We want to build an unattended soft ice cream kiosk for a rental firm that puts machines into malls, cinemas and leisure parks. They move each one every few weeks, nobody on site looks after it, and customers tug at everything. You order at the screen, choose from three jams and three dry toppings, watch it being made and take a filled paper cup from a hatch. The cup is the firm's standard one: 150 ml, 75 mm rim, 60 mm high, in sleeves of 29. The screen is their 32 inch upright touch monitor, 418 x 708 mm at the front.

It should manage a cup a minute in a rush and 75 cups between refills. It gets one 230 V socket and 1,800 W at most. With the sign off it has to roll through a doorway 900 mm wide and 2,000 mm high and weigh no more than 300 kg empty. Installed, it has 1.2 m of wall and a 2.4 m ceiling, always indoors. It mustn't tip at 10 degrees. Filling and daily washing happen from the front, the freezer opens without tools, and it mustn't be able to churn while it's open. Count on a 400 N pull at the shut door or hatch and 100 N on whatever presents the cup. A closing hatch must give way at 50 N.

We'd sell about 120 a year. Build cost should stay near €5,500, and any tooling has to pay for itself within the first year. We run a general metal shop with machining, presses, welding, sheet work and painting, and we have regular suppliers for castings, mouldings, extrusions, rubber, printed parts, circuit boards and refrigeration.

## Design

## What a cup a minute asks for

A 150 ml cup with a third of air holds about 100 g of mix. Chilling and part-freezing it takes roughly 140 kJ/kg, so 14 kJ a cup, or 233 W at one a minute. The beater adds its own heat: 40 N m x 11.7 rad/s = 468 W. Together that is about 700 W, so I buy a condensing unit that cools 1,050 W at -10 °C.

Seventy-five cups need about 7.5 litres of mix. The hopper holds 10 litres at 150 mm depth.

The mechanical load cases are 100 N on the cup support, 400 N at door and hatch, and bumps over thresholds.

## Getting the cup to five places

| Choice | Option | Verdict |
|---|---|---|
| Cup transport | Everything pours at one point | A 40 mm nozzle flange, a 40 mm dry chute and three jam spouts don't fit over a 75 mm cup |
| | Three-axis gantry | Needs 425 x 269 x 300 mm of travel, with rails in the splash zone |
| | **Arm that swings and lifts** | Two axes; both motors sit below the chamber floor |
| Freezing cylinder | Upright | The 330 mm beater would have to come out through the hopper or the floor |
| | **Lying, mouth to the front** | The beater draws straight out past the open kiosk door |
| Structure | Self-supporting folded shell | Its front is almost all door opening |
| | **Welded tube frame, screwed panels** | Carries door and freezer directly |
| Freezer door | Moulded | A €15,000 mould adds €125 to each of the first 120 |
| | **Milled from block** | No tooling to recover |

All stops lie on one circle of 220 mm radius: cup release at 15°, nozzle at 75°, jams at 108°, dry toppings at 124°, hatch at 195°.

One serving takes 1,046 mm of lifting at 80 mm/s (13 s), 360° of swing at 90°/s (4 s), 8 s of filling at 18 ml/s and 5 s of hatch travel. That is 30 s, which leaves half the minute for cup release, valve, toppings and the customer.

## The arm and the leaning customer

A 20 mm square stainless mast slides in a square acetal bush at the top of a turning column. A lead screw inside lifts it 300 mm, so the parked mast sinks almost wholly into the column.

With 100 N on the cup, the mast sees 100 N x 0.22 m = 22 N m, or 29 MPa. At full lift the two guides are about 50 mm apart, so each takes 440 N. The sintered nylon cup holder reaches about 26 MPa at its outer screw hole, against some 45 MPa of strength. The hole's edge sees about twice those 26 MPa, so the holder must be made thicker there.

At the top of its travel the cup dish docks in the floor of a stainless booth, with 2 mm of play. The top edges of dish and neck are bevelled 3 mm wide, to lead them in. The booth keeps hands out of the food chamber.

## Freezing, beating and drawing

The barrel is 90 mm bore with a 5 mm wall, inside a 2 mm jacket where the refrigerant boils. At 19 bar the jacket's hoop stress is 1.9 x 53 / 2 = 50 MPa, and perhaps 2.5 times that beside the suction hole. Yield is about 205 MPa.

The mix stands at 1.5 bar. Over the door gasket that makes about 1.2 kN, or 300 N for each of four hand nuts. The clear polycarbonate door also holds the draw piston. The piston's head slides out of an open T slot in the actuator's yoke, so door and piston come off together.

A gear pump in the hopper feeds mix and air, so the flow doesn't depend on the mix level.

| Axis | Needs | Drive gives |
|---|---|---|
| Lift | about 20 N: 1 kg plus guide friction | 80 N |
| Swing | about 0.5 N m to reach speed in 0.2 s, with seal drag | 1.2 N m through a 5:1 belt |
| Beater | 40 N m | 5.1 N m x 10 x 0.8 = 41 N m |
| Mix pump | 0.09 N m from pressure, plus drag | 1 N m |
| Hatch | about 3 N of weight, plus friction | 20 N, stalls at 30 N |

The beater drive has only 2% in hand, on an assumed efficiency: its torque in the stiffest mix must be measured before the motor is settled. The beater's core is 14.8 mm at its grooves. If it carried all 40 N m it would see 63 MPa in shear. The column's two thin-section bearings take about 0.5 kN each from the leaning customer and are rated at 3.4 kN.

## Cups and toppings

Three tubes of a turret hold 87 cups, and one more waits in the release. Four geared cams hold the stack and wedge off one cup a turn. Dry toppings come from bought auger canisters through one funnel. Jams come through peristaltic pumps, which touch only the hose.

## Made with hardly any tooling

At 120 a year under the payback rule, nearly everything is cut, bent, machined or printed from standard stock. The exception is the extruded acetal profile that both shutter guides are sawn from.

| Pieces | Material | Process and what it asks |
|---|---|---|
| Frame | S235 tube 30 x 30 x 2 | Sawn, drilled, welded, powder coated; rivet nuts in the thin wall |
| Panels, door shell | DC01 | Laser cut, bent or rolled, powder coated |
| Chamber, shelf, pan | Stainless 304 | Laser cut, bent; clinch nuts |
| Cylinder | 304 | Tube, milled flange, turned end; honed after welding |
| Beater | 304, acetal scrapers | Turned, laser cut, wound; journals ground after welding |
| Freezer door | Polycarbonate | Milled in four set-ups |
| Pump body, gears | 304, acetal | Milled; turned and hobbed |
| Column, housing | Aluminium 6061-T6 | Turned |
| Mast guides | Acetal | Turned |
| Cup holder, cams | PA12 | Sintered |
| Refrigerant lines | Copper | Bent, brazed |
| Window, shutter, sign | Acrylic | Laser cut |
| Electrical box | Galvanised DX51D | Laser cut, bent |

Motors, reducer, condensing unit, castors, hinges, lock, sensors and power supplies are bought.

## Leads, hoses and interlocks

Mains and signal leads run down the rear through separate grommets. A slack loop crosses the door hinge, and two leads hang free to turn with the column.

Opening the kiosk door cuts the motion supply, the beater and the refrigeration. A service key bridges that for washing. No key bridges the second interlock: a magnet in the freezer door closes a switch in the cylinder flange, in series with the beater's run line.

## Build order and service

The frame comes first, then the condensing unit from the rear. Cylinder and hopper are welded, honed and foamed on the bench and go in as one module. Chamber floor, arm unit, chamber wall, cup unit, toppings shelf, electrical box, side panels, fascia, door, rear panel, roof, wall ties and sign follow. The arm unit slides out forwards through a slot in the chamber floor. The hopper is filled and washed through a 280 x 196 mm opening in the chamber wall.

## Check against the brief

- **Cup a minute:** to be tested. Motion allows it on paper; cooling isn't shown. 700 W through the barrel's 5 mm of stainless takes about 4 K, so boiling at -10 °C leaves the bore at -6 °C, hardly colder than the ice cream. The unit's output at a lower temperature has to be worked out.
- **75 cups:** met, with 88 cups and 10 litres of mix. If everyone picks the same jam, its 0.7 litre bottle gives 9 ml a cup.
- **1,800 W:** not shown yet. Condensing unit 620 W, beater about 790 W and electronics about 250 W add up to 1,660 W if everything runs at full load at once. That is 8% under, on estimates. For that the inverter runs the beater at 40 Hz, a fifth slower than the motor's rated speed; if the first unit draws too much, it must be set lower still. At 14.7 rad/s the beater would draw 790 W x 14.7 / 11.7 = 993 W, about 200 W more from the socket: about 1,860 W in all, over the limit. The first unit must show that the slower beater still freezes a cup a minute.
- **Doorway:** met, against 900 and 2,000 mm. 805 mm from the screen to the mains inlet's screw heads and 1,800 mm high, with sign, brackets and wall ties off.
- **Wall and ceiling:** met with the door shut, about 1,034 mm of 1,200 and 2,157 mm of 2,400 with the sign. Fully open, the door reaches about 340 mm past the sign's left end, in front of whatever stands next to it. The firm has yet to say if that space is free; if not, the stay must stop the door at 90°.
- **300 kg:** to be weighed. I budgeted 260 kg; the piece-by-piece estimate is 270 kg. Each castor carries 120 kg. Threshold bumps at each move are still to be worked out for castors, frame and brazed lines.
- **10° tilt:** to be tested, also with the door open. Estimate 13° with the door shut; open, its weight hangs further forward, and that angle must be calculated.
- **Front access, no tools at the freezer:** met. Taking the nozzle off its door does need a key.
- **No churning when open:** met by the second interlock.
- **400 N:** to be tested, and only with the wall ties in place: without them it is missed above 500 N m / 400 N = 1.25 m, where it tips the kiosk. The hatch bolt is rated at 500 N, but the acrylic shutter that it holds is unproven, and so are the door's corners, far from its single lock. Both need a stress sum at 400 N first.
- **100 N at the cup:** to be tested. The mast's stress allows a downward push, the cup holder's doesn't yet. Against it and 10 N of weight stand the lift's 80 N and the friction of the two guides, 2 x 440 N x 0.1 = 88 N, so 168 N against 110 N. Wet or greasy guides may grip less; if the cup then sinks, the lift needs a brake. A sideways pull needs a test too.
- **50 N hatch:** set to stall at 30 N, to be measured.
- **€5,500 and tooling payback:** not costed. No piece needs a mould; the shutter guides' profile may need a die of its own. Parts list and die must be priced before release.

Weak spots:

- There is no heat-treatment cycle, so the mix side must be washed by hand.
- There are no levelling feet or floor anchors, only castor brakes. 400 N at 1.8 m turns the kiosk with 720 N m, and its weight holds only about 2,640 N x 0.19 m = 500 N m. So two removable ties of bent 30 x 6 mm steel run from the frame's top to the wall, 80 mm behind the rear panel. If one tie had to hold all of it, it would pull with 720 N m / 1.79 m = 402 N; that bends its upright end with 402 N x 22 mm = 8.8 N m, or 63 MPa, and loads its wall screw with 402 N x 57 / 35 = 655 N. Each site must allow drilling, into masonry or a stud. That is still a question to the firm; for sites that refuse, the kiosk needs a longer foot at the front.
- The side and rear grilles must stay clear.
- The mast's 0.15 mm clearance a side lets the cup drift about 4 mm each way, more than the dock's 2 mm. The 3 mm lead-in brings that to 5 mm; with a bevel of 1.5 mm it would be 3.5 mm, and the dish could catch on the booth's floor. The bush fit needs proving on the first unit.

Release waits for the ties, the lead-in and the slower beater, all tried on the first unit, for the power measured at full load, for the cup held against 100 N and for the prices of parts list and die.

design.py (build123d, millimetres) builds the pieces and their assembly, and ends with product, the parts list, where each made piece names the folder of its shop programs. Its other words: bodies: what moves as one, the first standing still; joins: how the copies of a body hold; joints: a tree, each at 0 in the pose drawn; stops: copies that meet at the end of a range; loops: pins that close a linkage; couples: gears, screws, belts and cables; followers: pushed along until they touch; cables: drawn only; order: each copy with the way it comes from, and how far; show: about six seconds of the product at work; along: threaded on before the wire is fixed; yearly: how many are made in a year; spec: the ratings, loads, sizes and flows of such a product; drives: what moves each axis; tools: tool points with their payload. Part 1 of 8:

FILE: design.py
"""Soft ice cream vending kiosk: cabinet, door with screen and hatch, freezer, cup arm, cup magazine and toppings."""
from functools import cache
from math import acos, atan2, cos, degrees, dist, hypot, pi, radians, sin, tan

from build123d import *


UP, DOWN, FRONT, BACK, RIGHT, LEFT = (0, 0, 1), (0, 0, -1), (0, -1, 0), (0, 1, 0), (1, 0, 0), (-1, 0, 0)
ON_BASE = (Align.CENTER, Align.CENTER, Align.MIN)
HANGING = (Align.CENTER, Align.CENTER, Align.MAX)
CLEAR = {3: 3.4, 4: 4.5, 5: 5.5, 6: 6.6, 8: 9}  # clearance holes, ISO 273
PITCH = {3: 0.5, 4: 0.7, 5: 0.8, 6: 1, 8: 1.25}
CLINCH = {3: 4.2, 4: 5.4, 5: 6.4, 6: 8.7}  # holes for self-clinching nuts
EDGE_BREAK = (0.2, 0.5)  # every laser-cut metal edge is brushed round by so much on both faces; drawn square


def polar(centre, radius, angle):
    return (centre[0] + radius * cos(radians(angle)), centre[1] + radius * sin(radians(angle)))


def bearing(start, end):
    return degrees(atan2(end[1] - start[1], end[0] - start[0]))


CABINET_W, FRONT_Y, BACK_Y, HEIGHT = 740, -400, 400, 1800
PANEL_T, TUBE, TUBE_WALL, TUBE_R = 1.5, 30, 2, 3
CABINET_Y, TOP_Z = -318, 1760  # front and top of the frame
CASTOR_D = 80  # wheel diameter
CASTOR_W = 30  # tread width
CASTOR_H = 108  # total height, floor to plate top
CASTOR_PL = 100  # plate length
CASTOR_PW = 85  # plate width
CASTOR_PT = 3  # plate thickness
CASTOR_HX = 80  # bolt holes apart, along the plate's length
CASTOR_HY = 60  # bolt holes apart, along its width
CASTOR_HOLE = 9  # bolt hole
CASTOR_OFF = 36  # axle behind the swivel axis
CASTOR_HUB = 40  # hub length, between the fork's legs
CASTOR_AXLE = 10  # axle bolt
CASTOR_T = 2.5  # fork sheet thickness
CASTOR_RACE = 64  # diameter of the swivel bearing
CASTOR_RH = 10  # height of the swivel bearing
CASTOR_HOLES, PEDAL_AT = (CASTOR_HY, CASTOR_HX), (-52, 0, -22.8)
CASTORS = [(-300, -212, 115), (300, -212, 65), (-300, 320, 270), (300, 320, 270)]  # x, y and the way each wheel trails
BASE_T = 4
FLOOR_Z = CASTOR_H + BASE_T
FRAME_X, FRAME_BACK = CABINET_W / 2 - PANEL_T, BACK_Y - PANEL_T
FRAME_H, FRAME_MID = TOP_Z - FLOOR_Z, (TOP_Z + FLOOR_Z) / 2
RAIL_X, POST_X = FRAME_X - TUBE / 2, FRAME_X + TUBE / 2  # the door posts stand outside, clear of the cup's way
POST_Y, MID_Y, REAR_Y, LOW_RAIL_Y = CABINET_Y + TUBE / 2, 6.5, FRAME_BACK - TUBE / 2, -140
LOW_RAIL_Z, TOP_RAIL_Z, FREEZER_RAIL_Z, SHELF_RAIL_Z = FLOOR_Z + TUBE / 2, TOP_Z - TUBE / 2, 465, 1155
CROSS_L, CROSS_HOLE_X = 2 * (FRAME_X - TUBE), 270
FREEZER_RAIL_Y = (MID_Y, 185)
SIDE_SCREW_Y, SIDE_SCREW_DZ, POST_BOLT_DZ = (-200, 190), (-500, 0, 500), (-620, 0, 620)
ROOF_SCREW_Y, SIGN_FOOT_Y = (-120, 110, 340), (-275, -235)
TIE_SCREW_Y, TIE_W, TIE_T, TIE_H, TIE_HOLE_Z, TIE_GAP = (360, 385), 30, 6, 60, 25, 80  # the site's wall stands that gap behind the rear panel
REAR_SCREW_Z, WALL_SCREW_Z, DECK_SCREW_Z = (160, 680, 1350, 1700), (360, 680, 1120), 320
VENT, GRILLE = ((64, 6), (74, 16), (4, 15)), ((64, 8), (74, 12), (4, 21))  # slot, pitch and count; a grille has 0.042 m2 open
VENT_Y, VENT_DZ, REAR_VENTS = 178, 655, [(x, 281) for x in (-160, 160)]
INLET_AT, INLET_CUT, INLET_SCREWS = (220, 700), (32, 25), 42  # IEC 60320 C20 inlet
SEAL_W, SEAL_SQUEEZE, RIVET_NUT_D, RIVET_NUT_L, STUD_HEAD_T = 8, 2, 7, 9, 2
SILL_T, SILL_H, SILL_FLANGE, SILL_X, WELL_SIZE = 2, 30, 22, (-380, 230), (96, 84, 72)
SILL_SCREWS, REAR_EARTH = [(x, CABINET_Y + 14) for x in (-230, 140)], (165, INLET_AT[1])

# Door, about its own middle
DOOR_W, DOOR_H, DOOR_R, DOOR_X = 708, 1770, 88, -114
DOOR_Z = HEIGHT - DOOR_H / 2
LIGHT_W, LIGHT_D, FACE_T, FACE_INSET, LINER_T = 6, 14, 3, 11, 1.2
SKIN_Y = FRONT_Y + FACE_T + PANEL_T  # inner face of the door's skin
DOOR_BACK = -324
RIM_W, RIM_H, RIM_R = DOOR_W - 2 * LIGHT_W, DOOR_H - 2 * LIGHT_W, DOOR_R - LIGHT_W
SCREEN_W, SCREEN_H, SCREEN_Z, SCREEN_D, PICTURE_W, PICTURE_H = 418, 708, 355, 48, 380, 672
SCREEN_STUDS = [(s * (SCREEN_W / 2 + 12), SCREEN_Z + dz) for s in (-1, 1) for dz in (-240, 240)]
SCREEN_HOLE = 4.8  # in the monitor's ears, ISO 273 coarse for M4
HATCH_X, HATCH_SILL, HATCH_H, HATCH_TOP_W, HATCH_SILL_W, HATCH_R = -208, -282, 189, 150, 108, 8
# The cone window: the scoop and the cone's rim are chains of three-point arcs
SCOOP = [(-78, -253), (-94, -196), (-49, -105), (66, -58), (193, -160), (238, -199), (191, -240), (171, -235), (157, -223), (123, -264), (74, -254),
    (40, -299), (-6, -283), (-49, -323), (-91, -287), (-88, -267), (-78, -253)]
CONE_RIM = [(-37, -343), (-17, -330), (0, -312), (46, -319), (83, -283), (117, -287), (150, -272)]
CONE_TIP = (86, -477)
CONE_SIDE = [(174, -256), (212, -262), (212, -623), (100, -494)]
PANE_X, PANE_Z, PANE_T = (-110, 255), (-638, -42), 3
BAY_X, BAY_Z = (-255, 250), (-650, -45)  # opening in the liner
DOOR_BRACKET_Z, DOOR_BRACKET_T, DOOR_BRACKET_H, DOOR_BRACKET_L, LINER_SCREW_IN = (-665, -30, 645), 3, 110, 66, 26
HINGE_AT, HINGE_D, HINGE_L, HINGE_PIN, DOOR_SWING = (-409, -312), 16, 100, 9, 132
LOCK_Y, LOCK_Z, LOCK_D, LOCK_L, HOOK_L = -358, 110, 19, 30, 60  # in the door's right edge
LOCK_BAR_T, LOCK_BAR_H, LOCK_BAR_DZ, DOOR_EARTH = 8, 50, 10, (-250, 800)
LOCK_FLATS, LOCK_PLATE_T, LOCK_PLATE_H = 16, 4, 120
STAY_AT, STAY_POST_AT, STAY_Z, STAY_T, STAY_W, STAY_PIN, STAY_POST_D = (-270, -305), (-245, -255), 150, 4, 22, 8, 20
STAY_OPEN = polar(HINGE_AT, dist(HINGE_AT, STAY_AT), bearing(HINGE_AT, STAY_AT) - DOOR_SWING)

# Hatch drive, in the door's coordinates
HATCH_STROKE, SHUTTER_T, SHUTTER_LAP, SHUTTER_GAP = 195, 5, 6, 1
SHUTTER_W, SHUTTER_Y = HATCH_TOP_W + 2 * SHUTTER_LAP, SKIN_Y + SHUTTER_GAP + SHUTTER_T
SLIDE_Y, HATCH_SCREW_X, HATCH_ROD_X, ROD_D, HATCH_SCREW_L = -369, -322, -298, 8, 250
CARRIER_H, CARRIER_Z, CARRIER_TAB, CARRIER_TAB_T, CARRIER_SCREW_DEPTH = 30, HATCH_SILL - SHUTTER_LAP, 14, 16, 10
SHUTTER_SEAT_D, SHUTTER_SEAT_DEPTH = 8, 2
SHUTTER_SCREWS = [(HATCH_X - SHUTTER_W / 2 + 7, CARRIER_Z + dz) for dz in (8, 22)]
SLIDE_T, SLIDE_X, SLIDE_D = 2.5, (-344.5, -290.5), 50
BUFFER_H = 12
SLIDE_Z = (CARRIER_Z - HATCH_STROKE - BUFFER_H, CARRIER_Z + CARRIER_H + 0.5)
SLIDE_STUDS = [((HATCH_SCREW_X + HATCH_ROD_X) / 2, z) for z in (SLIDE_Z[0] + 40, SLIDE_Z[1] - 70)]
GUIDE_X, GUIDE_W, GUIDE_T, GUIDE_LIP, GUIDE_L = HATCH_X + SHUTTER_W / 2 + 0.5, 13, 10, 6, 410
GUIDE_GROOVE = SHUTTER_T + SHUTTER_GAP + 0.5
GUIDE_SECTION = [(0, 0), (GUIDE_W, 0), (GUIDE_W, GUIDE_T), (-GUIDE_LIP, GUIDE_T), (-GUIDE_LIP, GUIDE_GROOVE), (0, GUIDE_GROOVE)]
GUIDE_Z = CARRIER_Z - HATCH_STROKE - 5
GUIDE_STUDS = [(GUIDE_X + GUIDE_W / 2, GUIDE_Z + dz) for dz in (30, 228, GUIDE_L - 30)]
BARRIER_AT = (HATCH_X, HATCH_SILL + HATCH_H + 22)
SHORT_GUIDE_X, SHORT_GUIDE_TOP, SHORT_GUIDE_L = 2 * HATCH_X - GUIDE_X, HATCH_SILL + HATCH_H + SHUTTER_LAP, 110
SHORT_GUIDE_STUDS = [(SHORT_GUIDE_X - GUIDE_W / 2, SHORT_GUIDE_TOP - dz) for dz in (20, SHORT_GUIDE_L - 20)]
BOLT_AT, BOLT_SIZE, BOLT_H, BOLT_STROKE, BOLT_EARS = (-316, -237), (48, 26, 20), 8, 8, [(-16, -19), (4, -19)]  # the solenoid bolt that locks the shut shutter
SHUT_SWITCH_AT, SHUT_SWITCH_HOLES = (-258, SHORT_GUIDE_TOP + 7), (-8, 8)
PLUNGER_D, PLUNGER_Z, PLUNGER_TRAVEL = 3, SHUTTER_GAP + SHUTTER_T / 2, (-0.5, 2)  # the shut shutter presses it in by 2
BOLT_STUDS, SHUT_SWITCH_STUDS = [(BOLT_AT[0] + x, BOLT_AT[1] - y) for x, y in BOLT_EARS], [(SHUT_SWITCH_AT[0] + x, SHUT_SWITCH_AT[1]) for x in SHUT_SWITCH_HOLES]
BOOTH_STUDS, BARE_STUDS = GUIDE_STUDS[1:] + SHORT_GUIDE_STUDS, [GUIDE_STUDS[0], BARRIER_AT, *SHUT_SWITCH_STUDS]
SHORT_STUDS, LONG_STUDS = SCREEN_STUDS + BOLT_STUDS + SLIDE_STUDS + [DOOR_EARTH], BOOTH_STUDS + BARE_STUDS

# Delivery booth behind the hatch, in the product's coordinates
BOOTH_T, BOOTH_Z, BOOTH_FRONT, BOOTH_BACK, BOOTH_KNEE = 1.5, (622.5, 826), SKIN_Y + GUIDE_T, -288, (-362.5, -328)
BOOTH_X, BOOTH_EARS, BOOTH_EAR_Z, BOOTH_PLAY = (-386, -245), (-417, -226), 722, 2

# Right fascia
FASCIA_X, FASCIA_Z, FASCIA_R, FASCIA_T = (190, 468), (54, 1772), 80, 2
FASCIA_D, FASCIA_LIP = 24, 15

# Roof sign, with z from the top of the door; a third number rounds that corner
SIGN_Y, SIGN_T, STROKE_T, SIGN_PANEL_T = -308, 10, 20, 3
SIGN_RIGHT, SIGN_TOP, SIGN_FOOT, SIGN_R = 456, 223, -23, 30
SIGN_PANEL = [(-2, -4, 3), (434, -4, 18), (434, 205, 18), (105, 205, 25)]
SIGN_SCREW_Z, SIGN_BRACKET_W, SIGN_BRACKET_T = (60, 135), 30, 6
ICE_DOTS = [[(-553, 131), (-559, 163, 80), (-536, 185, 80), (-500, 185, 80), (-478, 160, 80), (-482, 123, 80), (-511, 109, 80), (-536, 116, 80),
    (-544, 133), (-526, 130, 80), (-514, 146, 80), (-528, 163, 80), (-547, 153, 80)], [(-494, 127), (-455, 97), (-495, 53), (-527, 77)]]
ICE_STEM = [[(-478, 145), (-462, 158, 80), (-434, 158, 80), (-423, 134, 80), (-421, 84), (-441, 82), (-446, 129, 80), (-455, 141, 80),
    (-472, 130)], [(-464, 209), (-448, 222), (-379, 103), (-395, 86)]]
ICE_TICK = [[(-398, 205), (-374, 198), (-384, 165), (-409, 171)]]
CREAM_SIGN = [[(-340, 174), (-294, 170), (-311, 145, 80), (-340, 125, 80), (-368, 123, 80), (-387, 135), (-381, 150), (-357, 145, 80),
    (-342, 155, 80)], [(-441, 325), (-391, 318, 80), (-351, 298, 80), (-322, 271, 80), (-330, 250, 80), (-344, 231), (-308, 210), (-321, 182),
    (-357, 199, 80), (-382, 222, 80), (-378, 247, 80), (-362, 268), (-397, 279, 80), (-456, 283)], [(-316, 317), (-281, 321), (-276, 311),
    (-243, 317), (-243, 341), (-211, 344), (-197, 311), (-195, 290), (-201, 286), (-198, 215), (-187, 219), (-182, 181), (-194, 179), (-173, 149),
    (-200, 129), (-225, 170), (-249, 165), (-244, 156), (-282, 110), (-310, 129), (-291, 158), (-302, 162), (-306, 190), (-317, 196), (-311, 209),
    (-298, 203), (-308, 266), (-322, 278), (-325, 297), (-316, 300)]]
CREAM_EYE = [(-274, 276), (-240, 282), (-237, 216), (-260, 212), (-261, 226), (-248, 228), (-249, 244), (-266, 242), (-268, 253), (-257, 255),
    (-258, 266), (-272, 264)]
DRIP_SIGN = [[(-181, 294), (-153, 306), (-133, 280, 80), (-144, 257, 80), (-154, 243, 80), (-142, 224), (-144, 203), (-135, 197), (-136, 169, 80),
    (-144, 142), (-167, 153), (-160, 177, 80), (-153, 200), (-181, 230, 80), (-177, 251, 80), (-165, 267, 80)]]
TREE_SIGN = [[(-111, 296), (-96, 296), (-94, 276), (-83, 276), (-82, 260), (-95, 258), (-95, 242), (-71, 203), (-80, 193), (-95, 211), (-96, 154),
    (-111, 153), (-114, 209), (-124, 199), (-132, 211), (-112, 242), (-114, 256), (-128, 254), (-129, 271), (-112, 274)], [(-63, 306), (-47, 307),
    (-46, 278), (-30, 276), (-30, 262), (-47, 260), (-49, 226), (-29, 203, 80), (9, 195, 80), (37, 203, 80), (56, 218), (51, 199, 80), (24, 181, 80),
    (-14, 179, 80), (-49, 195), (-49, 160), (-66, 159), (-67, 190), (-77, 180), (-86, 194), (-64, 221), (-64, 256), (-74, 256), (-74, 274),
    (-63, 277)]]
HEART_SIGN = [[(-22, 250, 80), (-14, 268, 80), (3, 267, 80), (10, 255), (20, 265, 80), (38, 261, 80), (40, 239, 80), (6, 214)]]
SWOOSH_SIGN = [[(-452, 65), (-60, 147, 80), (-23, 141), (-180, 83), (-177, 78), (42, 146), (19, 93), (-214, 62), (-217, 76), (-474, 4)]]
SIGN_EDGE = [(-487, 2), (-479, 33, 80), (-538, 63, 80), (-538, 99, 80), (-568, 134, 80), (-561, 186, 80), (-516, 198, 80), (-478, 185, 80),
    (-476, 217, 80), (-454, 234, 80), (-466, 254, 80), (-464, 300, 80), (-449, 341, 80), (-385, 334, 80), (-334, 312, 80), (-324, 333, 80),
    (-254, 333, 80), (-253, 356, 80), (-201, 358, 80), (-183, 316, 80), (-146, 319, 80), (-117, 307, 80), (-77, 318, 80), (-38, 319, 80),
    (-20, 284, 80), (38, 282, 80), (59, 246, 80), (71, 223, 80)]

# Cup arm: the swing axis, and the stops round it from +x
PIVOT, REACH, LIFT_STROKE = (-102, -280), 220, 300
AT_RELEASE, AT_NOZZLE, AT_JAM, AT_DRY, AT_HATCH = 15, 75, 108, 124, 195
CUP_D, CUP_BODY_D, CUP_FOOT_D, CUP_H, CUP_BEAD, CUP_NEST, STACK = 75, 70, 52, 60, 2.5, 7, 29
CUP_Z = 381  # the rim, with the arm down
STEPPER, STEPPER_HOLES, STEPPER_PILOT, LEAD_D, LEAD = 42.3, 31, 22, 8, 8  # NEMA 17, Tr8 x 8
NUT_D, NUT_T, NUT_BARREL, NUT_L, NUT_PCD = 22, 3.5, 10.2, 15, 16
LIFT_MOTOR_Z, LIFT_SCREW_L, FOOT_D, FOOT_T, FOOT_SPIGOT, PILOT_DEPTH = 92, 350, 56, 8, 12, 2.5
COLUMN_D, COLUMN_BORE, COLUMN_TOP, COLUMN_SEAT, COLUMN_NECK = 45, 32, 472, 40, 39.5
COLUMN_Z = LIFT_MOTOR_Z + FOOT_T
LIFT_NUT_Z, PISTON_H, MAST_FOOT_D, MAST_FOOT_T = 116, 18, 31, 4
MAST, MAST_WALL, MAST_TOP, PLUG, PLUG_L, PLUG_THREAD = 20, 2, 498, 15, 26, 9
MAST_Z = LIFT_NUT_Z + NUT_T + PISTON_H + MAST_FOOT_T
HEAD_SPIGOT, HEAD_T, HEAD_SCREW_Z, HEAD_SQUARE = 30, 6, 458, MAST + 0.3
ARM_T, ARM_X, ARM_Z = 1.5, (-14, 100), (480, 501.5)
ARM_SEAT_Z, ARM_SCREW_Z, HOLDER_SCREW_X, HOLDER_PAD_W = ARM_Z[1] - ARM_T, 485, (76, 88), 16
HOLDER_T, HOLDER_R, HOLDER_ROOT, HOLDER_DROP = 14, 16, 68, 111
DISH_D, DISH_T, SEAT_D, SEAT_H = 88, 6, 68, 16
DOCK_LEAD, DISH_RIM = (3, 4), 4.5  # width and height of the bevel that leads dish and neck into the booth's floor
BEARING_OD, BEARING_B, BEARING_LIP = 52, 7, 48  # 61808
HOUSING_Z, HOUSING_H, HOUSING_D, HOUSING_PCD = 230, 50, 70, 61
STAND_T, STAND_X, STAND_W, STAND_FOOT = 3, (-62, 120), 76, 30
STAND_SCREWS = [(x, y) for x in (STAND_X[0] - 18, STAND_X[1] + 18) for y in (-8, 24)]
BELT_Z, BELT_W, BELT_SPAN, BIG_TEETH, SMALL_TEETH, BELT_PITCH, HUB_SCREW_Z = 212, 6, 86.2, 100, 20, 2, 205  # GT2, 300 long
DECK_Z, DECK_T, DECK_LIP, DECK_UPSTAND = 300, 1.5, 28, 35
DECK_SIDE_Z, DRIP_AT, DRIP_SIZE, DRIP_T, LID_T = DECK_Z - 15, (-75, -78), (380, 124, 11), 1, 1
DECK_Y, DECK_SLOT, COLLAR_W = CABINET_Y + 1, HOUSING_D + 4, 116  # the arm unit slides out through this slot
COLLAR_SCREWS = [(PIVOT[0] + s * 47, DECK_SIDE_Z) for s in (-1, 1)]

# Freezer, about the beater's axis (x and z)
AXIS_X, NOZZLE_Y = polar(PIVOT, REACH, AT_NOZZLE)
AXIS_Z = 565
WALL_T = 2
WALL_BACK = MID_Y - TUBE / 2
WALL_Y, WALL_TOP = WALL_BACK - WALL_T, SHELF_RAIL_Z - TUBE / 2
PLATE_T, PLATE_W, PLATE_NECK, PLATE_TOP, PLATE_SCREW_X = 4, 240, 136, 100, 110
PLATE_Z, REDUCER_Y = FREEZER_RAIL_Z + TUBE / 2 - AXIS_Z, 249
BRACKET_T, BRACKET_W, BRACKET_TOP, BRACKET_SCREWS = 3, 200, 215, [(-85, 35), (85, 35)]
BORE, BARREL_D, JACKET_D, JACKET_WALL, SPIRAL_PITCH, SPIRAL_D = 90, 100, 110, 2, 36, 2.8
MOUTH_Y, FLANGE_T, BARREL_END, CAP_T, NECK_D, NECK_SPIGOT = -37, 8, 205, 24, 50, 44
REGISTER, REGISTER_D, MOUTH_LEAD, SPIGOT_IN, NECK_BORE, WEEP_D, WEEP_Y, WEEP_SLOT = 3, BARREL_D + 0.1, 2, 3, 34, 10, 237, 24
BLOCK_W, BLOCK_H, BLOCK_T, BLOCK_R, STUD_PITCH, STUD_L = 130, 116, 55, 14, (100, 60), 80
REED_X, REED_D, REED_L, MAGNET_D, MAGNET_T, MAGNET_COVER, GLUE_PLAY = 45, 4, 14, 6, 3, 0.5, 0.1  # the freezer door's interlock
MAGNET_Z = BLOCK_H / 2 - REED_L  # the magnet faces the reed's lower end
GASKET_D, GASKET_CORD, VALVE_D, PORT_D, PORT_Z, VALVE_STROKE = 96, 3, 22, 12, -38, 20
VALVE_Z, VALVE_RINGS, VALVE_ROD_D, VALVE_GROOVE_D, VALVE_GROOVE_W = (-53, 73), (-48.5, 15), 14, 17.8, 3.2
VALVE_NECK_D, VALVE_NECK_Z, YOKE_W, YOKE_T, YOKE_Z, YOKE_PLAY = 13, (59, 65), 34, 8, (59.5, 82), 0.2
GASKET_GROOVE, GASKET_DEPTH = (GASKET_D - 0.4, GASKET_D + 2 * GASKET_CORD + 2), 0.8 * GASKET_CORD
NOZZLE_D, NOZZLE_T, NOZZLE_H, NOZZLE_SCREWS, NOZZLE_SCREW_DEPTH = 40, 3, 12, 31, 11
NOSE_D, BUSH_D, BUSH_L, SHAFT_D, SHAFT_END, STUB_D = 12, 16, 12, 25, 285, 16
REAR_BUSH_D, REAR_BUSH_L, SQUARE, SQUARE_L, SQUARE_PLAY = 30, 14, 17, 35, 0.4
SEAL_D, SEAL_SQUASH = 44, 1  # the bell seal turns with the beater, its lip on the cylinder's end
SPIDER_D, SPIDER_T, SPIDER_Y, SPIDER_PITCH, HELIX_D = 68, 6, -26, 72, 8
STUB_L = SPIDER_T / 2
SPIRAL = ((BARREL_D + SPIRAL_D) / 2, SPIRAL_PITCH, 5 * SPIRAL_PITCH, SPIRAL_D)  # radius, pitch, height, wire
HELIX = ((SPIDER_D + HELIX_D) / 2, 3 * SPIDER_PITCH, 3 * SPIDER_PITCH, HELIX_D)
SCRAPER_T, SCRAPER_ROOT, SCRAPER_ANGLES, SCRAPER_FLOAT, SCRAPER_LEAD = 5, 24, (150, 270, 30), 0.4, 2.5
HOOK_WINDOW, TOE_L, TOE_T, TOE_LEG, PAD_D, PAD_R, PAD_LEG_R = (14, 20), 3, 2.5, 4, 8, 10.6, 9.2
DETENT_D, DETENT_W, DETENT_Z = 14.8, 6, [(k + 0.5) * SPIDER_PITCH for k in range(3)]
REDUCER_W, REDUCER_CENTRES, REDUCER_PCD, REDUCER_FLANGE, REDUCER_RATIO = 88, 50, 85, 80, 10  # size 50; IEC 80 B14 motor
MOTOR_D, MOTOR_L = 156, 237
ACTUATOR_Z, ACTUATOR_SIZE, ACTUATOR_SCREW_Z, MOUNT_W = 103, (40, 28, 102), (125, 185), 70
HOPPER_W, HOPPER_Z, HOPPER_T, HOPPER_R, END_T, HOPPER_GAP = 320, (105, 275), 1.5, 15, 2, 16  # 10 litres stand 150 deep
HOPPER_Y = (WALL_BACK + BRACKET_T + HOPPER_GAP + END_T, REDUCER_Y - PLATE_T - HOPPER_GAP - END_T)
HOPPER_FLOOR, HOPPER_LID_T, HOPPER_LID_PLUG, HOPPER_LID_LAP, KNOB_THREAD = HOPPER_Z[0] + HOPPER_T, 15, 5, 8, 10
AGITATOR_AT, AGITATOR_D, AGITATOR_POST_D, AGITATOR_WALL, AGITATOR_Z, AGITATOR_FOOT_T = (100, 112.5), 100, 20, 2, (82, 263), 5
HOPPER_SCREWS, PROBE_AT, LEVEL_AT, PROBE_SEAT = [(-55, 83), (55, 83)], (90, 150), (-90, 135), 0.8  # on a 1 mm seal
PUMP_Z, PUMP_L, PUMP_H, PUMP_T, PUMP_COVER_T, PUMP_FLANGE_T, PUMP_GASKET_T, PUMP_STUD_X = 190, 104, 48, 26, 7.8, 20, 1.5, 44
PUMP_MODULE, PUMP_TEETH, PUMP_GEAR_T, PUMP_SHAFT_D, PUMP_SEAL, PUMP_RING_R, PUMP_MOTOR_PCD = 1.5, 18, 14, 8, (16, 5), 18.5, 35  # 3.6 ml a turn
PUMP_X = PUMP_MODULE * PUMP_TEETH / 2
PUMP_Y = HOPPER_Y[1] - 0.8 * PUMP_GASKET_T - PUMP_T  # the body's open face, with the gasket squeezed
PUMP_POCKET_D, PUMP_GROOVE, GEAR_BORE = PUMP_MODULE * (PUMP_TEETH + 2) + 0.2, (2.8, 1.6), (8.06, 7.05)
PUMP_PORT_Z, PUMP_PORT_D, PUMP_OUTLET_DEPTH, PUMP_STUD_L, PUMP_STUD_Y = 9, 10, 19, 80, 177
PUMP_PILOT_D, PUMP_RECESS, PUMP_MOTOR_PILOT, PUMP_MOTOR_GRIP = 26, 4, 22, 6
PUMP_BOSS_H = END_T + 0.8 * PUMP_GASKET_T + PUMP_RECESS - 0.5
PIPE_D, PIPE_WALL, COPPER_WALL, PIPE_R, FEED_Z, FEED_Y, INLET_Z = 8, 1, 0.8, 16, 36, 215, 11
FEED_D, FEED_BORE, FEED_SEAT = 18, 14, JACKET_D / 2 - 4  # the straight pipe from the hopper's floor to the cylinder's end
RISER_Z, RISER_TOP_D, RISER_IN, RISER_BORE, RISER_GRIP = (HOPPER_FLOOR - 24, PUMP_Z - PUMP_H / 2), 12, 9, 6, (22, 140, 146)
RISER_CORD, RISER_GROOVE_W, RISER_SHOULDER_D, CHECK_D, CHECK_L = 1.5, 2.1, 14.2, 8, 12
RING_LEAD, RING_LEAD_ANGLE, RING_LEAD_R = 2, 15, 0.3  # where an O-ring enters its bore: length, slope and edge radius, ISO 3601-2
RISER_RINGS = [(FEED_BORE - 1.6 * RISER_CORD, RISER_Z[0] + 16), (RISER_TOP_D - 1.6 * RISER_CORD, RISER_Z[1] + 5)]  # groove diameter and height
LIFT_PATH = [(0, PUMP_Y - 2, PUMP_Z + INLET_Z), (0, PUMP_Y - 46, PUMP_Z + INLET_Z), (0, PUMP_Y - 46, HOPPER_Z[0] + 6)]
AIR_D, AIR_BORE, AIR_Y, AIR_Z = 3, 0.6, PUMP_Y - 16, (PUMP_Z + INLET_Z + 2.5, HOPPER_Z[1] - 8)  # this bore meters a third of the flow as air
COIL_R, COIL_X, STUB_X = 20, 135, 235
COIL_PATH = [(x, y, HOPPER_Z[0] - PIPE_D / 2) for x, y in [(STUB_X, 30), (-COIL_X, 30), (-COIL_X, 85), (COIL_X, 85), (COIL_X, 140), (-COIL_X, 140), (-COIL_X, 195), (STUB_X, 195)]]
FOAM_T, JACKET_FEED_Y, SUCTION_Y, SUCTION_D, LIQUID_D, TEE_Z = 18, 190, 46, 10, 6, 510
JACKET_STUB_L = STUB_X - JACKET_D / 2 + JACKET_WALL + 0.3
COVER_W, COVER_Y, COVER_Z, COVER_T, COVER_EAR = 200, -112, (60, 210), 1.2, 18  # the head over the freezer door
COVER_SCREWS = [(s * (COVER_W / 2 + 11), z) for s in (-1, 1) for z in (80, 190)]
COVER_NOTCH = (BLOCK_W + 10, VALVE_Z[1] + 12)  # the freezer door comes out through it, with its piston
KEYPAD_W, KEYPAD_H, KEYPAD_Z, KEYPAD_EAR_T = 128, 103, 150, 6
KEYPAD_SCREWS = [(s * 74, z) for s in (-1, 1) for z in (90, 180)]
FILL_X, FILL_Z, FILL_LAP, FILL_END_LAP, KEYHOLE = (-152, 152), (818, 1078), 12, 32, (17.5, 12)
FILL_SCREWS, FILL_KNOB = [(x, FILL_Z[1] - 10) for x in (-100, 100)], (0, 960)

# Condensing unit and its lines
COOLER_AT, COOLER_SIZE, COOLER_HOLES, COOLER_FAN = (-40, 178), (440, 380, 300), (390, 350), 254
COOLER_END = COOLER_AT[0] + COOLER_SIZE[0] / 2
SUCTION_STUB, LIQUID_STUB = (COOLER_END, SUCTION_Y, FLOOR_Z + 140), (COOLER_END, COOLER_AT[1] + 190, FLOOR_Z + 80)
SOLENOID_AT, SOLENOID_PORT_Z, SOLENOID_HOLES, SUCTION_R, LIQUID_R = (240, 230), 25, 60, 25, 15
COIL_END = (AXIS_X + STUB_X - 8, AXIS_Z + COIL_PATH[0][2])
SUCTION_PATH = [(COOLER_END - 8, *SUCTION_STUB[1:]), (240, *SUCTION_STUB[1:]), (240, SUCTION_Y, AXIS_Z), (COIL_END[0], SUCTION_Y, AXIS_Z)]
PORT_AT, REGULATOR_L = FLOOR_Z + SOLENOID_PORT_Z, 50
LIQUID_PATH = [(COOLER_END - 8, *LIQUID_STUB[1:]), (205, *LIQUID_STUB[1:]), (205, SOLENOID_AT[1], LIQUID_STUB[2]), (205, SOLENOID_AT[1], PORT_AT), (SOLENOID_AT[0] - 7, SOLENOID_AT[1], PORT_AT)]
CYLINDER_FEED = [(x, SOLENOID_AT[1] - 12, z) for x, z in ((SOLENOID_AT[0] + 7, PORT_AT), (286, PORT_AT), (286, AXIS_Z))] + [(x, JACKET_FEED_Y, AXIS_Z) for x in (250, COIL_END[0])]
HOPPER_FEED = [(x, SOLENOID_AT[1] + 12, z) for x, z in ((SOLENOID_AT[0] + 7, PORT_AT), (300, PORT_AT), (300, COIL_END[1]))] + [(x, COIL_PATH[-1][1], COIL_END[1]) for x in (250, COIL_END[0])]
HOPPER_RETURN = [(x, COIL_PATH[0][1], COIL_END[1]) for x in (COIL_END[0] + REGULATOR_L - 8, 285)] + [(x, SUCTION_Y, TEE_Z) for x in (285, SUCTION_PATH[1][0] + 3)]
LAG_T, SUCTION_LAG_T = 6, 9
DUCT_T, DUCT_X, DUCT_Z, DUCT_HALF = 1.5, (1 - FRAME_X, -230), (144, FLOOR_Z + COOLER_SIZE[2] + 1.5), 150  # from the left grille to the condenser's face
CONDENSER_X, DUCT_SCREWS = COOLER_AT[0] - COOLER_SIZE[0] / 2 + 8, [(-241, z) for z in (262, 372)]
PAN_T, PAN_X, PAN_Y, PAN_H, PAN_FLANGE, PAN_Z = 1.5, (-275, 200), (-4, 245), 18, 24, FREEZER_RAIL_Z - TUBE / 2
PAN_SCREW_X = (PAN_X[0] - 14, PAN_X[1] + 14)
DRAIN_PATH = [(-240, 14, PAN_Z - PAN_H + PAN_T), (-240, 14, 400), (-240, -26, 400)]

# Cup magazine
RELEASE_AT = polar(PIVOT, REACH, AT_RELEASE)
TURRET_R, TURRET_ANGLE = 90, 40
TURRET_AT = polar(RELEASE_AT, TURRET_R, TURRET_ANGLE)
CUP_DECK_Z, CUP_DECK_T, CUP_DECK_X, CUP_DECK_Y, CUP_DECK_SCREW_X, CUP_DECK_SIDE_Z = 560, 4, 30, -300, (100, 300), 536
DISC_D, DISC_T, UPPER_DISC_Z, CUP_TUBE_D, CUP_TUBE_WALL, CUP_TUBE_L, THRUST_T = 276, 10, 240, 84, 2, 260, 1
HUB_SPIGOT, HUB_D, HUB_T, HUB_BOSS, HUB_H, HUB_PCD, HUB_SET_Z, INDEX_R = 20, 44, 5, 24, 31, 34, 23, 122
WORM_HOLES, WORM_SHAFT_D, WORM_SHAFT_L = [(13, 15), (-35, -15), (13, -15), (-35, 15)], 8, 35  # worm gear motor 58 x 40
CAM_MODULE, CAM_TEETH, RING_TEETH, GEAR_T, CAM_CORE_D, CAM_D, CAM_H, CAM_PIN = 1, 18, 88, 6, 29, 35, 19, 6
CAM_R, LEDGE_Z, CAM_LEAD = CAM_MODULE * (CAM_TEETH + RING_TEETH) / 2, 8.5, 3
BLADE_TIP, BLADE_TOP = LEDGE_Z + CUP_BEAD + 1.8, LEDGE_Z + CUP_NEST
RELEASE_W, RELEASE_H, RELEASE_FLOOR, DROP_D, COLLAR_D, RELEASE_SCREW_R = 124, 26, 6.5, 77, 80, 54
RING_ROOM_D, PINION_ROOM_D, CAM_PIN_HOLE, SPUR_BOSS_HOLE, SPUR_HEAD_D = 93, 23, CAM_PIN - 0.03, 12.2, 6.5
RELEASE_SHAFT_L, CAM_SCREW_Z = 21, 16.5
RELEASE_Z = CUP_DECK_Z - CUP_DECK_T - RELEASE_H
SPUR_SCREWS = [(CAM_R - 0.75, s * 13.4) for s in (-1, 1)]  # two of the six holes of a 37 mm gear motor
CUP_EYE_AT = (RELEASE_AT[0], 420)

# Toppings
DRY_AT, JAM_AT = polar(PIVOT, REACH, AT_DRY), polar(PIVOT, REACH, AT_JAM)
CHUTE, CHUTE_WALL, CHUTE_Z, FUNNEL_W, FUNNEL_T, FUNNEL_H, FUNNEL_NECK = 40, 2, (600, SHELF_RAIL_Z - 144), 210, 2, 160, 35
FUNNEL_SCREWS = [(-70, 125), (70, 125)]
SHELF_T, SHELF_Y, SHELF_LIP = 2, DRY_AT[1] + CHUTE / 2, 78
SHELF_Z = SHELF_RAIL_Z + TUBE / 2 + SHELF_T
BIN_X = [DRY_AT[0] + 75 * k for k in (-1, 0, 1)]
BIN_W, BIN_L, BIN_H, BIN_Y, AUGER_H, BIN_SCREWS = 66, 220, 220, -60, 33, [(-18, 229), (18, 229)]
AUGER_PLATE_Y, AUGER_PLATE_T, AUGER_SET_Z = 190, 3, 14
AUGER_PLATE_SCREWS = [(x, AUGER_PLATE_Y + 55) for x in (DRY_AT[0] - 90, DRY_AT[0] + 90)]
JAM_X, JAM_PUMP_Z, JAM_PUMP_EARS, BOTTLE_D, BOTTLE_H, BOTTLE_Y, RACK_H = (-60, 25, 110), SHELF_Z - 44, 50, 74, 200, -25, 90
RACK_SCREWS = [(x, BOTTLE_Y + 72) for x in (JAM_X[0], JAM_X[2])]
SPOUT_Z, SPOUT_W, SPOUT_T, SPOUT_R, CHEEK_Y, CHEEK_TOP = 600, 46, 2.5, 9, -102, 755
SPOUT_SCREWS = [(JAM_AT[0] + dx, SPOUT_Z - 22) for dx in (-12, 12)]
HOSE_GUIDE_Z, HOSE_GUIDE_T, HOSE_GUIDE_W, HOSE_D, HOSE_GUIDE_THREAD = (646, 694, 742), 8, 30, 6, 12

# Electrical box, about the middle of its back
BOX_SIZE, BOX_T, BOX_Z, BOX_RAIL_DZ, BOX_FLANGE = (600, 440, 125), 1.5, 1490, 200, 22
WAY_X, WAY_Y, WAY_D, TOP_WAY_X = (-255, 220), 325, 50, -42  # down: one way for the 24 V and signal leads, one for mains; up: one to the door
CUP_WAY, HEAD_WAY, JAM_WAY, WALL_WAY_D = (300, 422), (AXIS_X - 86, AXIS_Z + 72), (180, -47), 20
DOOR_WAY, DOOR_WAY_D, SIGN_WAY, SIGN_WAY_D, LIGHT_LEAD_Y, LIGHT_LEAD_D = (-195, 770), 32, (0, -243), 10, -390, 7
GEAR = {"24 V supply": ((-160, 125), (215, 115, 30)),  # place and size
        "12 V supply": ((-150, 0), (159, 97, 30)),
        "Inverter": ((225, 100), (72, 142, 112)),
        "Computer": ((30, -20), (146, 100, 28)),
        "Router": ((-130, -125), (100, 70, 24)),
        "LED controller": ((0, -165), (85, 45, 23))}
GEAR_EAR, GEAR_EAR_T = 12, 2
SMA_AT, SMA_D, SMA_L = [(x, 30) for x in (-20, 20)], 6.35, 10  # the router's two antenna sockets, SMA 1/4-36
ANTENNA_AT, ANTENNA_D, ANTENNA_H = (-200, 280), 50, 16  # on the roof, behind the sign
ANTENNA_STUD, ANTENNA_STUD_L, ANTENNA_BORE, ANTENNA_HOLE, ANTENNA_NUT, COAX_D = 12, 12, 8, 12.5, (17, 4), 2.8
DIN_AT, DIN_L = (120, -105), 280  # EN 60715 rail, 35 x 7.5
BREAKER_AT, BREAKER_SIZE, BREAKER_EARS, SERVICE_X = (240, 110), (60, 90, 100), (-38, 38), 250  # on the shelf, in reach from the open door
BREAKER_SCREWS = [(BREAKER_AT[0] + x, BREAKER_AT[1]) for x in BREAKER_EARS]
BOARD_AT, BOARD_SIZE, BOARD_T, STANDOFF_H = (68, 125), (200, 130), 1.6, 10
BOARD_HOLES = [(x, y) for x in (-95, 0, 95) for y in (-60, 60)]
DC_MOTORS = ("turret", "release", "mix pump", "auger 1", "auger 2", "auger 3", "jam 1", "jam 2", "jam 3")
STEPPERS, SENSORS = ("swing", "lift", "hatch"), ("swing home", "lift home", "index", "cup eye", "hatch eye", "encoder", "hatch shut")
PLUGS = {**{name: (-81 + 18 * k, -55) for k, name in enumerate((*DC_MOTORS, "valve"))}, **{name: (-14 + 28 * k, 55) for k, name in enumerate(STEPPERS)},
         **{name: (-90, 48 - 11.2 * k) for k, name in enumerate(SENSORS)}, "hatch bolt": (70, 55), "24 V": (89, 22), "USB": (-50, 52)}  # on the motion board, from its middle
DOOR_SWITCH_X, SWITCH_H = 120, 20
FRAME_EARTH = (DOOR_SWITCH_X, REAR_Y)
CROSS_RAILS = [(LOW_RAIL_Y, LOW_RAIL_Z, 180), (REAR_Y, LOW_RAIL_Z, 180), (MID_Y, SHELF_RAIL_Z, 0), (REAR_Y, SHELF_RAIL_Z, 0),  # y, z, and the turn of its holes
               (REAR_Y, BOX_Z - BOX_RAIL_DZ, 90), (REAR_Y, BOX_Z + BOX_RAIL_DZ, 90), (POST_Y, TOP_RAIL_Z, 180), (REAR_Y, TOP_RAIL_Z, 180)]


# ---------------------------------------------------------------- Shapes and places that many pieces share
def aim(point, way):
    """The place at a point whose z axis points that way."""
    return Plane(point, x_dir=(0, 1, 0) if way[0] else (1, 0, 0), z_dir=way).location


def grid(dx, dy):
    return [(i * dx / 2, j * dy / 2) for i in (-1, 1) for j in (-1, 1)]


def ring(radius, count, start=0):
    return [polar((0, 0), radius, start + 360 * k / count) for k in range(count)]


def bore(way, points, d, depth):
    """Holes of that depth into the face that looks that way."""
    with Locations(*[aim(p, way) for p in points]):
        Cylinder(d / 2, depth, align=HANGING, mode=Mode.SUBTRACT)


def block(xs, ys, zs, mode=Mode.ADD):
    """A box between two values on each axis."""
    with Locations((sum(xs) / 2, sum(ys) / 2, sum(zs) / 2)):
        Box(abs(xs[1] - xs[0]), abs(ys[1] - ys[0]), abs(zs[1] - zs[0]), mode=mode)


def rod(point, way, d, length, mode=Mode.ADD):
    with Locations(aim(point, way)):
        Cylinder(d / 2, length, align=ON_BASE, mode=mode)


def outline(*corners, r=0):
    """A face through corners (x, y) or (x, y, radius); if r is given, a radius shrinks to what its two sides allow."""
    points, runs = [Vector(c[:2]) for c in corners], []
    for k, p in enumerate(points):
        a, b = points[k - 1] - p, points[(k + 1) % len(points)] - p
        radius, half = corners[k][2] if len(corners[k]) > 2 else r, radians(a.get_angle(b)) / 2
        if radius == 0 or half > 1.55:
            runs.append([p])
            continue
        u, v = a.normalized(), b.normalized()
        back = radius / tan(half)
        back = back if back < min(a.length, b.length) * 0.49 or r == 0 else min(a.length, b.length) * 0.45
        runs.append([p + u * back, p + (u + v).normalized() * back * tan(half) * (1 / sin(half) - 1), p + v * back])
    if sum(points[k - 1].cross(p).Z for k, p in enumerate(points)) < 0:
        runs = [run[::-1] for run in runs[::-1]]
    with BuildSketch() as sketch:
        with BuildLine():
            for k, run in enumerate(runs):
                Line(runs[k - 1][-1], run[0])
                if len(run) > 1:
                    ThreePointArc(*run)
        make_face()
    return sketch.sketch


def folded(t, *corners, r=None):
    """Section of bent sheet: one face runs through the corners, the metal lies to its left; r is the inside radius."""
    r = r or t
    ways = [(Vector(b) - Vector(a)).normalized() for a, b in zip(corners, corners[1:])]
    near, far = [], []
    for corner, u, v in zip(corners, ways[:1] + ways, ways + ways[-1:]):
        turn, shift = u.cross(v).Z, Vector(-u.Y - v.Y, u.X + v.X) * t / (1 + u.dot(v))
        radii = (0, 0) if abs(turn) < 1e-9 else (r + t, r) if turn > 0 else (r, r + t)
        near.append((*corner, radii[0]))
        far.append((corner[0] + shift.X, corner[1] + shift.Y, radii[1]))
    return outline(*near, *far[::-1])


def along_x(section, xs, mode=Mode.ADD):
    """Extrudes a (y, z) section between two values of x."""
    extrude(Plane.YZ.offset(xs[0]) * section, amount=xs[1] - xs[0], dir=RIGHT, mode=mode)


def along_y(section, ys, mode=Mode.ADD):
    """Extrudes an (x, z) section between two values of y."""
    extrude(Plane.XZ.offset(-ys[0]) * section, amount=ys[1] - ys[0], dir=BACK, mode=mode)


def along_z(section, zs, mode=Mode.ADD):
    """Extrudes an (x, y) section between two values of z."""
    extrude(Plane.XY.offset(zs[0]) * section, amount=zs[1] - zs[0], dir=UP, mode=mode)


def turned(*corners):
    """Revolves a half section of (radius, z) corners about z."""
    revolve(Plane.XZ * outline(*corners), Axis.Z)


def ring_lead(d):
    """Half section of the lead-in to a bore whose mouth lies on z = 0 and looks up."""
    r, mouth, low = d / 2, d / 2 + RING_LEAD * tan(radians(RING_LEAD_ANGLE)), -RING_LEAD - 1
    return outline((0, low), (r, low), (r, -RING_LEAD, RING_LEAD_R), (mouth, 0, RING_LEAD_R), (mouth + 1, 0), (mouth + 1, 1), (0, 1))


def lead_ring_in(point, way, d):
    """Cuts that lead-in at a mouth in the face that looks that way."""
    revolve(aim(point, way) * (Plane.XZ * ring_lead(d)), Axis(point, way), mode=Mode.SUBTRACT)


def tray(w, d, h, t):
    """An open box folded from one blank, standing on z = 0."""
    along_y(folded(t, (-w / 2, h), (-w / 2, 0), (w / 2, 0), (w / 2, h)), (2 * t - d / 2, d / 2 - 2 * t))
    along_x(folded(t, (-d / 2, h), (-d / 2, 0), (d / 2, 0), (d / 2, h)), (2 * t - w / 2, w / 2 - 2 * t))


def box_section(size, wall, r):
    with BuildSketch() as sketch:
        RectangleRounded(size, size, r)
        if r > wall:
            RectangleRounded(size - 2 * wall, size - 2 * wall, r - wall, mode=Mode.SUBTRACT)
        else:
            Rectangle(size - 2 * wall, size - 2 * wall, mode=Mode.SUBTRACT)
    return sketch.sketch


def d_section(d, across):
    """A round with one flat, toward +x."""
    with BuildSketch() as sketch:
        Circle(d / 2)
        with Locations((across - d / 2, 0)):
            Rectangle(d, d, align=(Align.MIN, Align.CENTER), mode=Mode.SUBTRACT)
    return sketch.sketch


def double_d(d, across):
    with BuildSketch() as sketch:
        Circle(d / 2)
        Rectangle(across, d + 2, mode=Mode.INTERSECT)
    return sketch.sketch


BACKLASH = 0.15


def gear_section(module, teeth):
    """Involute teeth of 20 degrees, one of them on +x."""
    pitch = module * teeth / 2
    base, tip, root = pitch * cos(radians(20)), pitch + module, pitch - 1.25 * module

    def half(radius):
        slope = acos(base / max(radius, base))
        return degrees((pi * module - 2 * BACKLASH) / (4 * pitch) + tan(radians(20)) - radians(20) - tan(slope) + slope)

    low = max(root, base)
    with BuildLine() as tooth:
        for side in (-1, 1):
            ThreePointArc(*[polar((0, 0), q, side * half(q)) for q in (low, (low + tip) / 2, tip)])
            if low > root:
                Line(*[polar((0, 0), q, side * half(q)) for q in (root, low)])
        ThreePointArc(*[polar((0, 0), tip, side * half(tip)) for side in (-1, 0, 1)])
        ThreePointArc(*[polar((0, 0), root, a) for a in (half(root), 180 / teeth, 360 / teeth - half(root))])
    return Face(Wire([edge.rotate(Axis.Z, 360 * k / teeth) for k in range(teeth) for edge in tooth.edges()]))


def pipe(path, d, wall, radius):
    """A bent tube through the corners of a path; solid if it has no wall."""
    with BuildPart() as part:
        with BuildLine() as line:
            FilletPolyline(*path, radius=radius)
        with BuildSketch(Plane(path[0], z_dir=Vector(path[1]) - Vector(path[0]))):
            Circle(d / 2)
            if wall:
                Circle(d / 2 - wall, mode=Mode.SUBTRACT)
        sweep(path=line.line)
    return part.part


def coil(radius, pitch, height, wire):
    """Wound wire; it is round in the plane through the axis."""
    with BuildPart() as part:
        with BuildLine() as line:
            Helix(pitch, height, radius)
        with BuildSketch(Plane((radius, 0, 0), z_dir=BACK)):
            Circle(wire / 2)
        sweep(path=line.line, is_frenet=True)
    return part.part


@cache
def vents(slot, pitch, count):
    with BuildSketch() as sketch:
        with GridLocations(*pitch, *count):
            SlotOverall(*slot)
    return sketch.sketch

# ---------------------------------------------------------------- Frame and panels
def make_base_plate():
    with BuildPart() as part:
        notch = [(PIVOT[0] - 42, CABINET_Y), (PIVOT[0] - 42, PIVOT[1] + 42, 30), (PIVOT[0] + 42, PIVOT[1] + 42, 30), (PIVOT[0] + 42, CABINET_Y)]
        along_z(outline((-FRAME_X, CABINET_Y), *notch, (FRAME_X, CABINET_Y), (FRAME_X, FRAME_BACK), (-FRAME_X, FRAME_BACK)), (-BASE_T, 0))
        bore(UP, [(x + dx, y + dy, 0) for x, y, _ in CASTORS for dx, dy in grid(*CASTOR_HOLES)], CLEAR[8], BASE_T)
        bore(UP, [(COOLER_AT[0] + x, COOLER_AT[1] + y, 0) for x, y in grid(*COOLER_HOLES)], CLEAR[8], BASE_T)
        bore(UP, [(PIVOT[0] + x, PIVOT[1] + y, 0) for x, y in STAND_SCREWS], CLINCH[6], BASE_T)
        bore(UP, [(SOLENOID_AT[0], SOLENOID_AT[1] + s * SOLENOID_HOLES / 2, 0) for s in (-1, 1)], CLINCH[5], BASE_T)
        bore(UP, [(x, y, 0) for x, y in SILL_SCREWS], CLEAR[5], BASE_T)
    return part.part


def make_sill():
    """Under the base plate's front edge; the door's seal runs along it."""
    half = WELL_SIZE[0] / 2 + 0.5
    with BuildPart() as part:
        along_x(folded(SILL_T, (CABINET_Y + SILL_FLANGE, 0), (CABINET_Y, 0), (CABINET_Y, -SILL_H)), SILL_X)
        block((PIVOT[0] - half, PIVOT[0] + half), (CABINET_Y, CABINET_Y + SILL_FLANGE), (-3 * SILL_T, 0), Mode.SUBTRACT)
        bore(UP, [(x, y, 0) for x, y in SILL_SCREWS], CLINCH[5], SILL_T)
    return part.part


def make_motor_well():
    """It guards the lift motor, which hangs below the base plate."""
    with BuildPart() as part:
        tray(*WELL_SIZE, SILL_T)
    return part.part


def make_side_rail():
    with BuildPart() as part:
        along_y(box_section(TUBE, TUBE_WALL, TUBE_R), (CABINET_Y, FRAME_BACK))
        bore(RIGHT, [(TUBE / 2, y, 0) for y in SIDE_SCREW_Y], RIVET_NUT_D, TUBE)
        bore(UP, [(0, y, TUBE / 2) for y in ROOF_SCREW_Y + SIGN_FOOT_Y + TIE_SCREW_Y], RIVET_NUT_D, TUBE_WALL)
    return part.part


def make_post():
    with BuildPart() as part:
        along_z(box_section(TUBE, TUBE_WALL, TUBE_R), (TUBE - FRAME_H / 2, FRAME_H / 2 - TUBE))
        bore(RIGHT, [(TUBE / 2, 0, z) for z in SIDE_SCREW_DZ], RIVET_NUT_D, TUBE)
        bore(FRONT, [(0, -TUBE / 2, z - FRAME_MID) for z in {*REAR_SCREW_Z, *WALL_SCREW_Z, DECK_SCREW_Z}], RIVET_NUT_D, TUBE_WALL)
    return part.part


def make_door_post():
    with BuildPart() as part:
        along_z(box_section(TUBE, TUBE_WALL, TUBE_R), (-FRAME_H / 2, FRAME_H / 2))
        bore(FRONT, [(0, -TUBE / 2, z) for z in POST_BOLT_DZ], CLEAR[5], TUBE)
        bore(FRONT, [(0, -TUBE / 2, z) for z in POST_BOLT_DZ], 13, TUBE_WALL)  # for the heads of the fascia's studs
        bore(LEFT, [(-TUBE / 2, 0, z - FRAME_MID) for z in (DECK_SIDE_Z, CUP_DECK_SIDE_Z)], RIVET_NUT_D, TUBE_WALL)
    return part.part


def make_cross_rail():
    with BuildPart() as part:
        along_x(box_section(TUBE, TUBE_WALL, TUBE_R), (-CROSS_L / 2, CROSS_L / 2))
        bore(UP, [(x, 0, TUBE / 2) for x in (-CROSS_HOLE_X, DOOR_SWITCH_X, CROSS_HOLE_X)], RIVET_NUT_D, TUBE_WALL)
    return part.part


def make_freezer_rail():
    with BuildPart() as part:
        along_x(box_section(TUBE, TUBE_WALL, TUBE_R), (-CROSS_L / 2, CROSS_L / 2))
        bore(UP, [(AXIS_X + s * PLATE_SCREW_X, 0, TUBE / 2) for s in (-1, 1)], RIVET_NUT_D, TUBE_WALL)
        bore(FRONT, [(x, -TUBE / 2, 0) for x in CUP_DECK_SCREW_X], RIVET_NUT_D, TUBE_WALL)
        bore(DOWN, [(x, 0, -TUBE / 2) for x in PAN_SCREW_X], RIVET_NUT_D, TUBE_WALL)
    return part.part


def make_short_rail():
    with BuildPart() as part:
        along_y(box_section(TUBE, TUBE_WALL, TUBE_R), (0, REAR_Y - MID_Y - TUBE))
    return part.part


SIDE_SCREWS = [(y, z - FRAME_MID) for y in SIDE_SCREW_Y for z in (LOW_RAIL_Z, TOP_RAIL_Z)] + [(y, z) for y in (MID_Y, REAR_Y) for z in SIDE_SCREW_DZ]


def make_side_panel():
    """One piece for both sides: the left one is turned over."""
    lap = CABINET_Y + TUBE
    with BuildPart() as part:
        along_z(folded(PANEL_T, (0, FRAME_BACK), (0, lap), (TUBE, lap)), (-FRAME_H / 2, FRAME_H / 2))
        for side in (-1, 1):
            along_x(Pos(VENT_Y, side * VENT_DZ) * vents(*GRILLE), (0, PANEL_T), Mode.SUBTRACT)
        bore(LEFT, [(0, y, z) for y, z in SIDE_SCREWS], CLEAR[5], PANEL_T)
        bore(FRONT, [(TUBE / 2, lap, z) for z in POST_BOLT_DZ], CLEAR[5], PANEL_T)
    return part.part
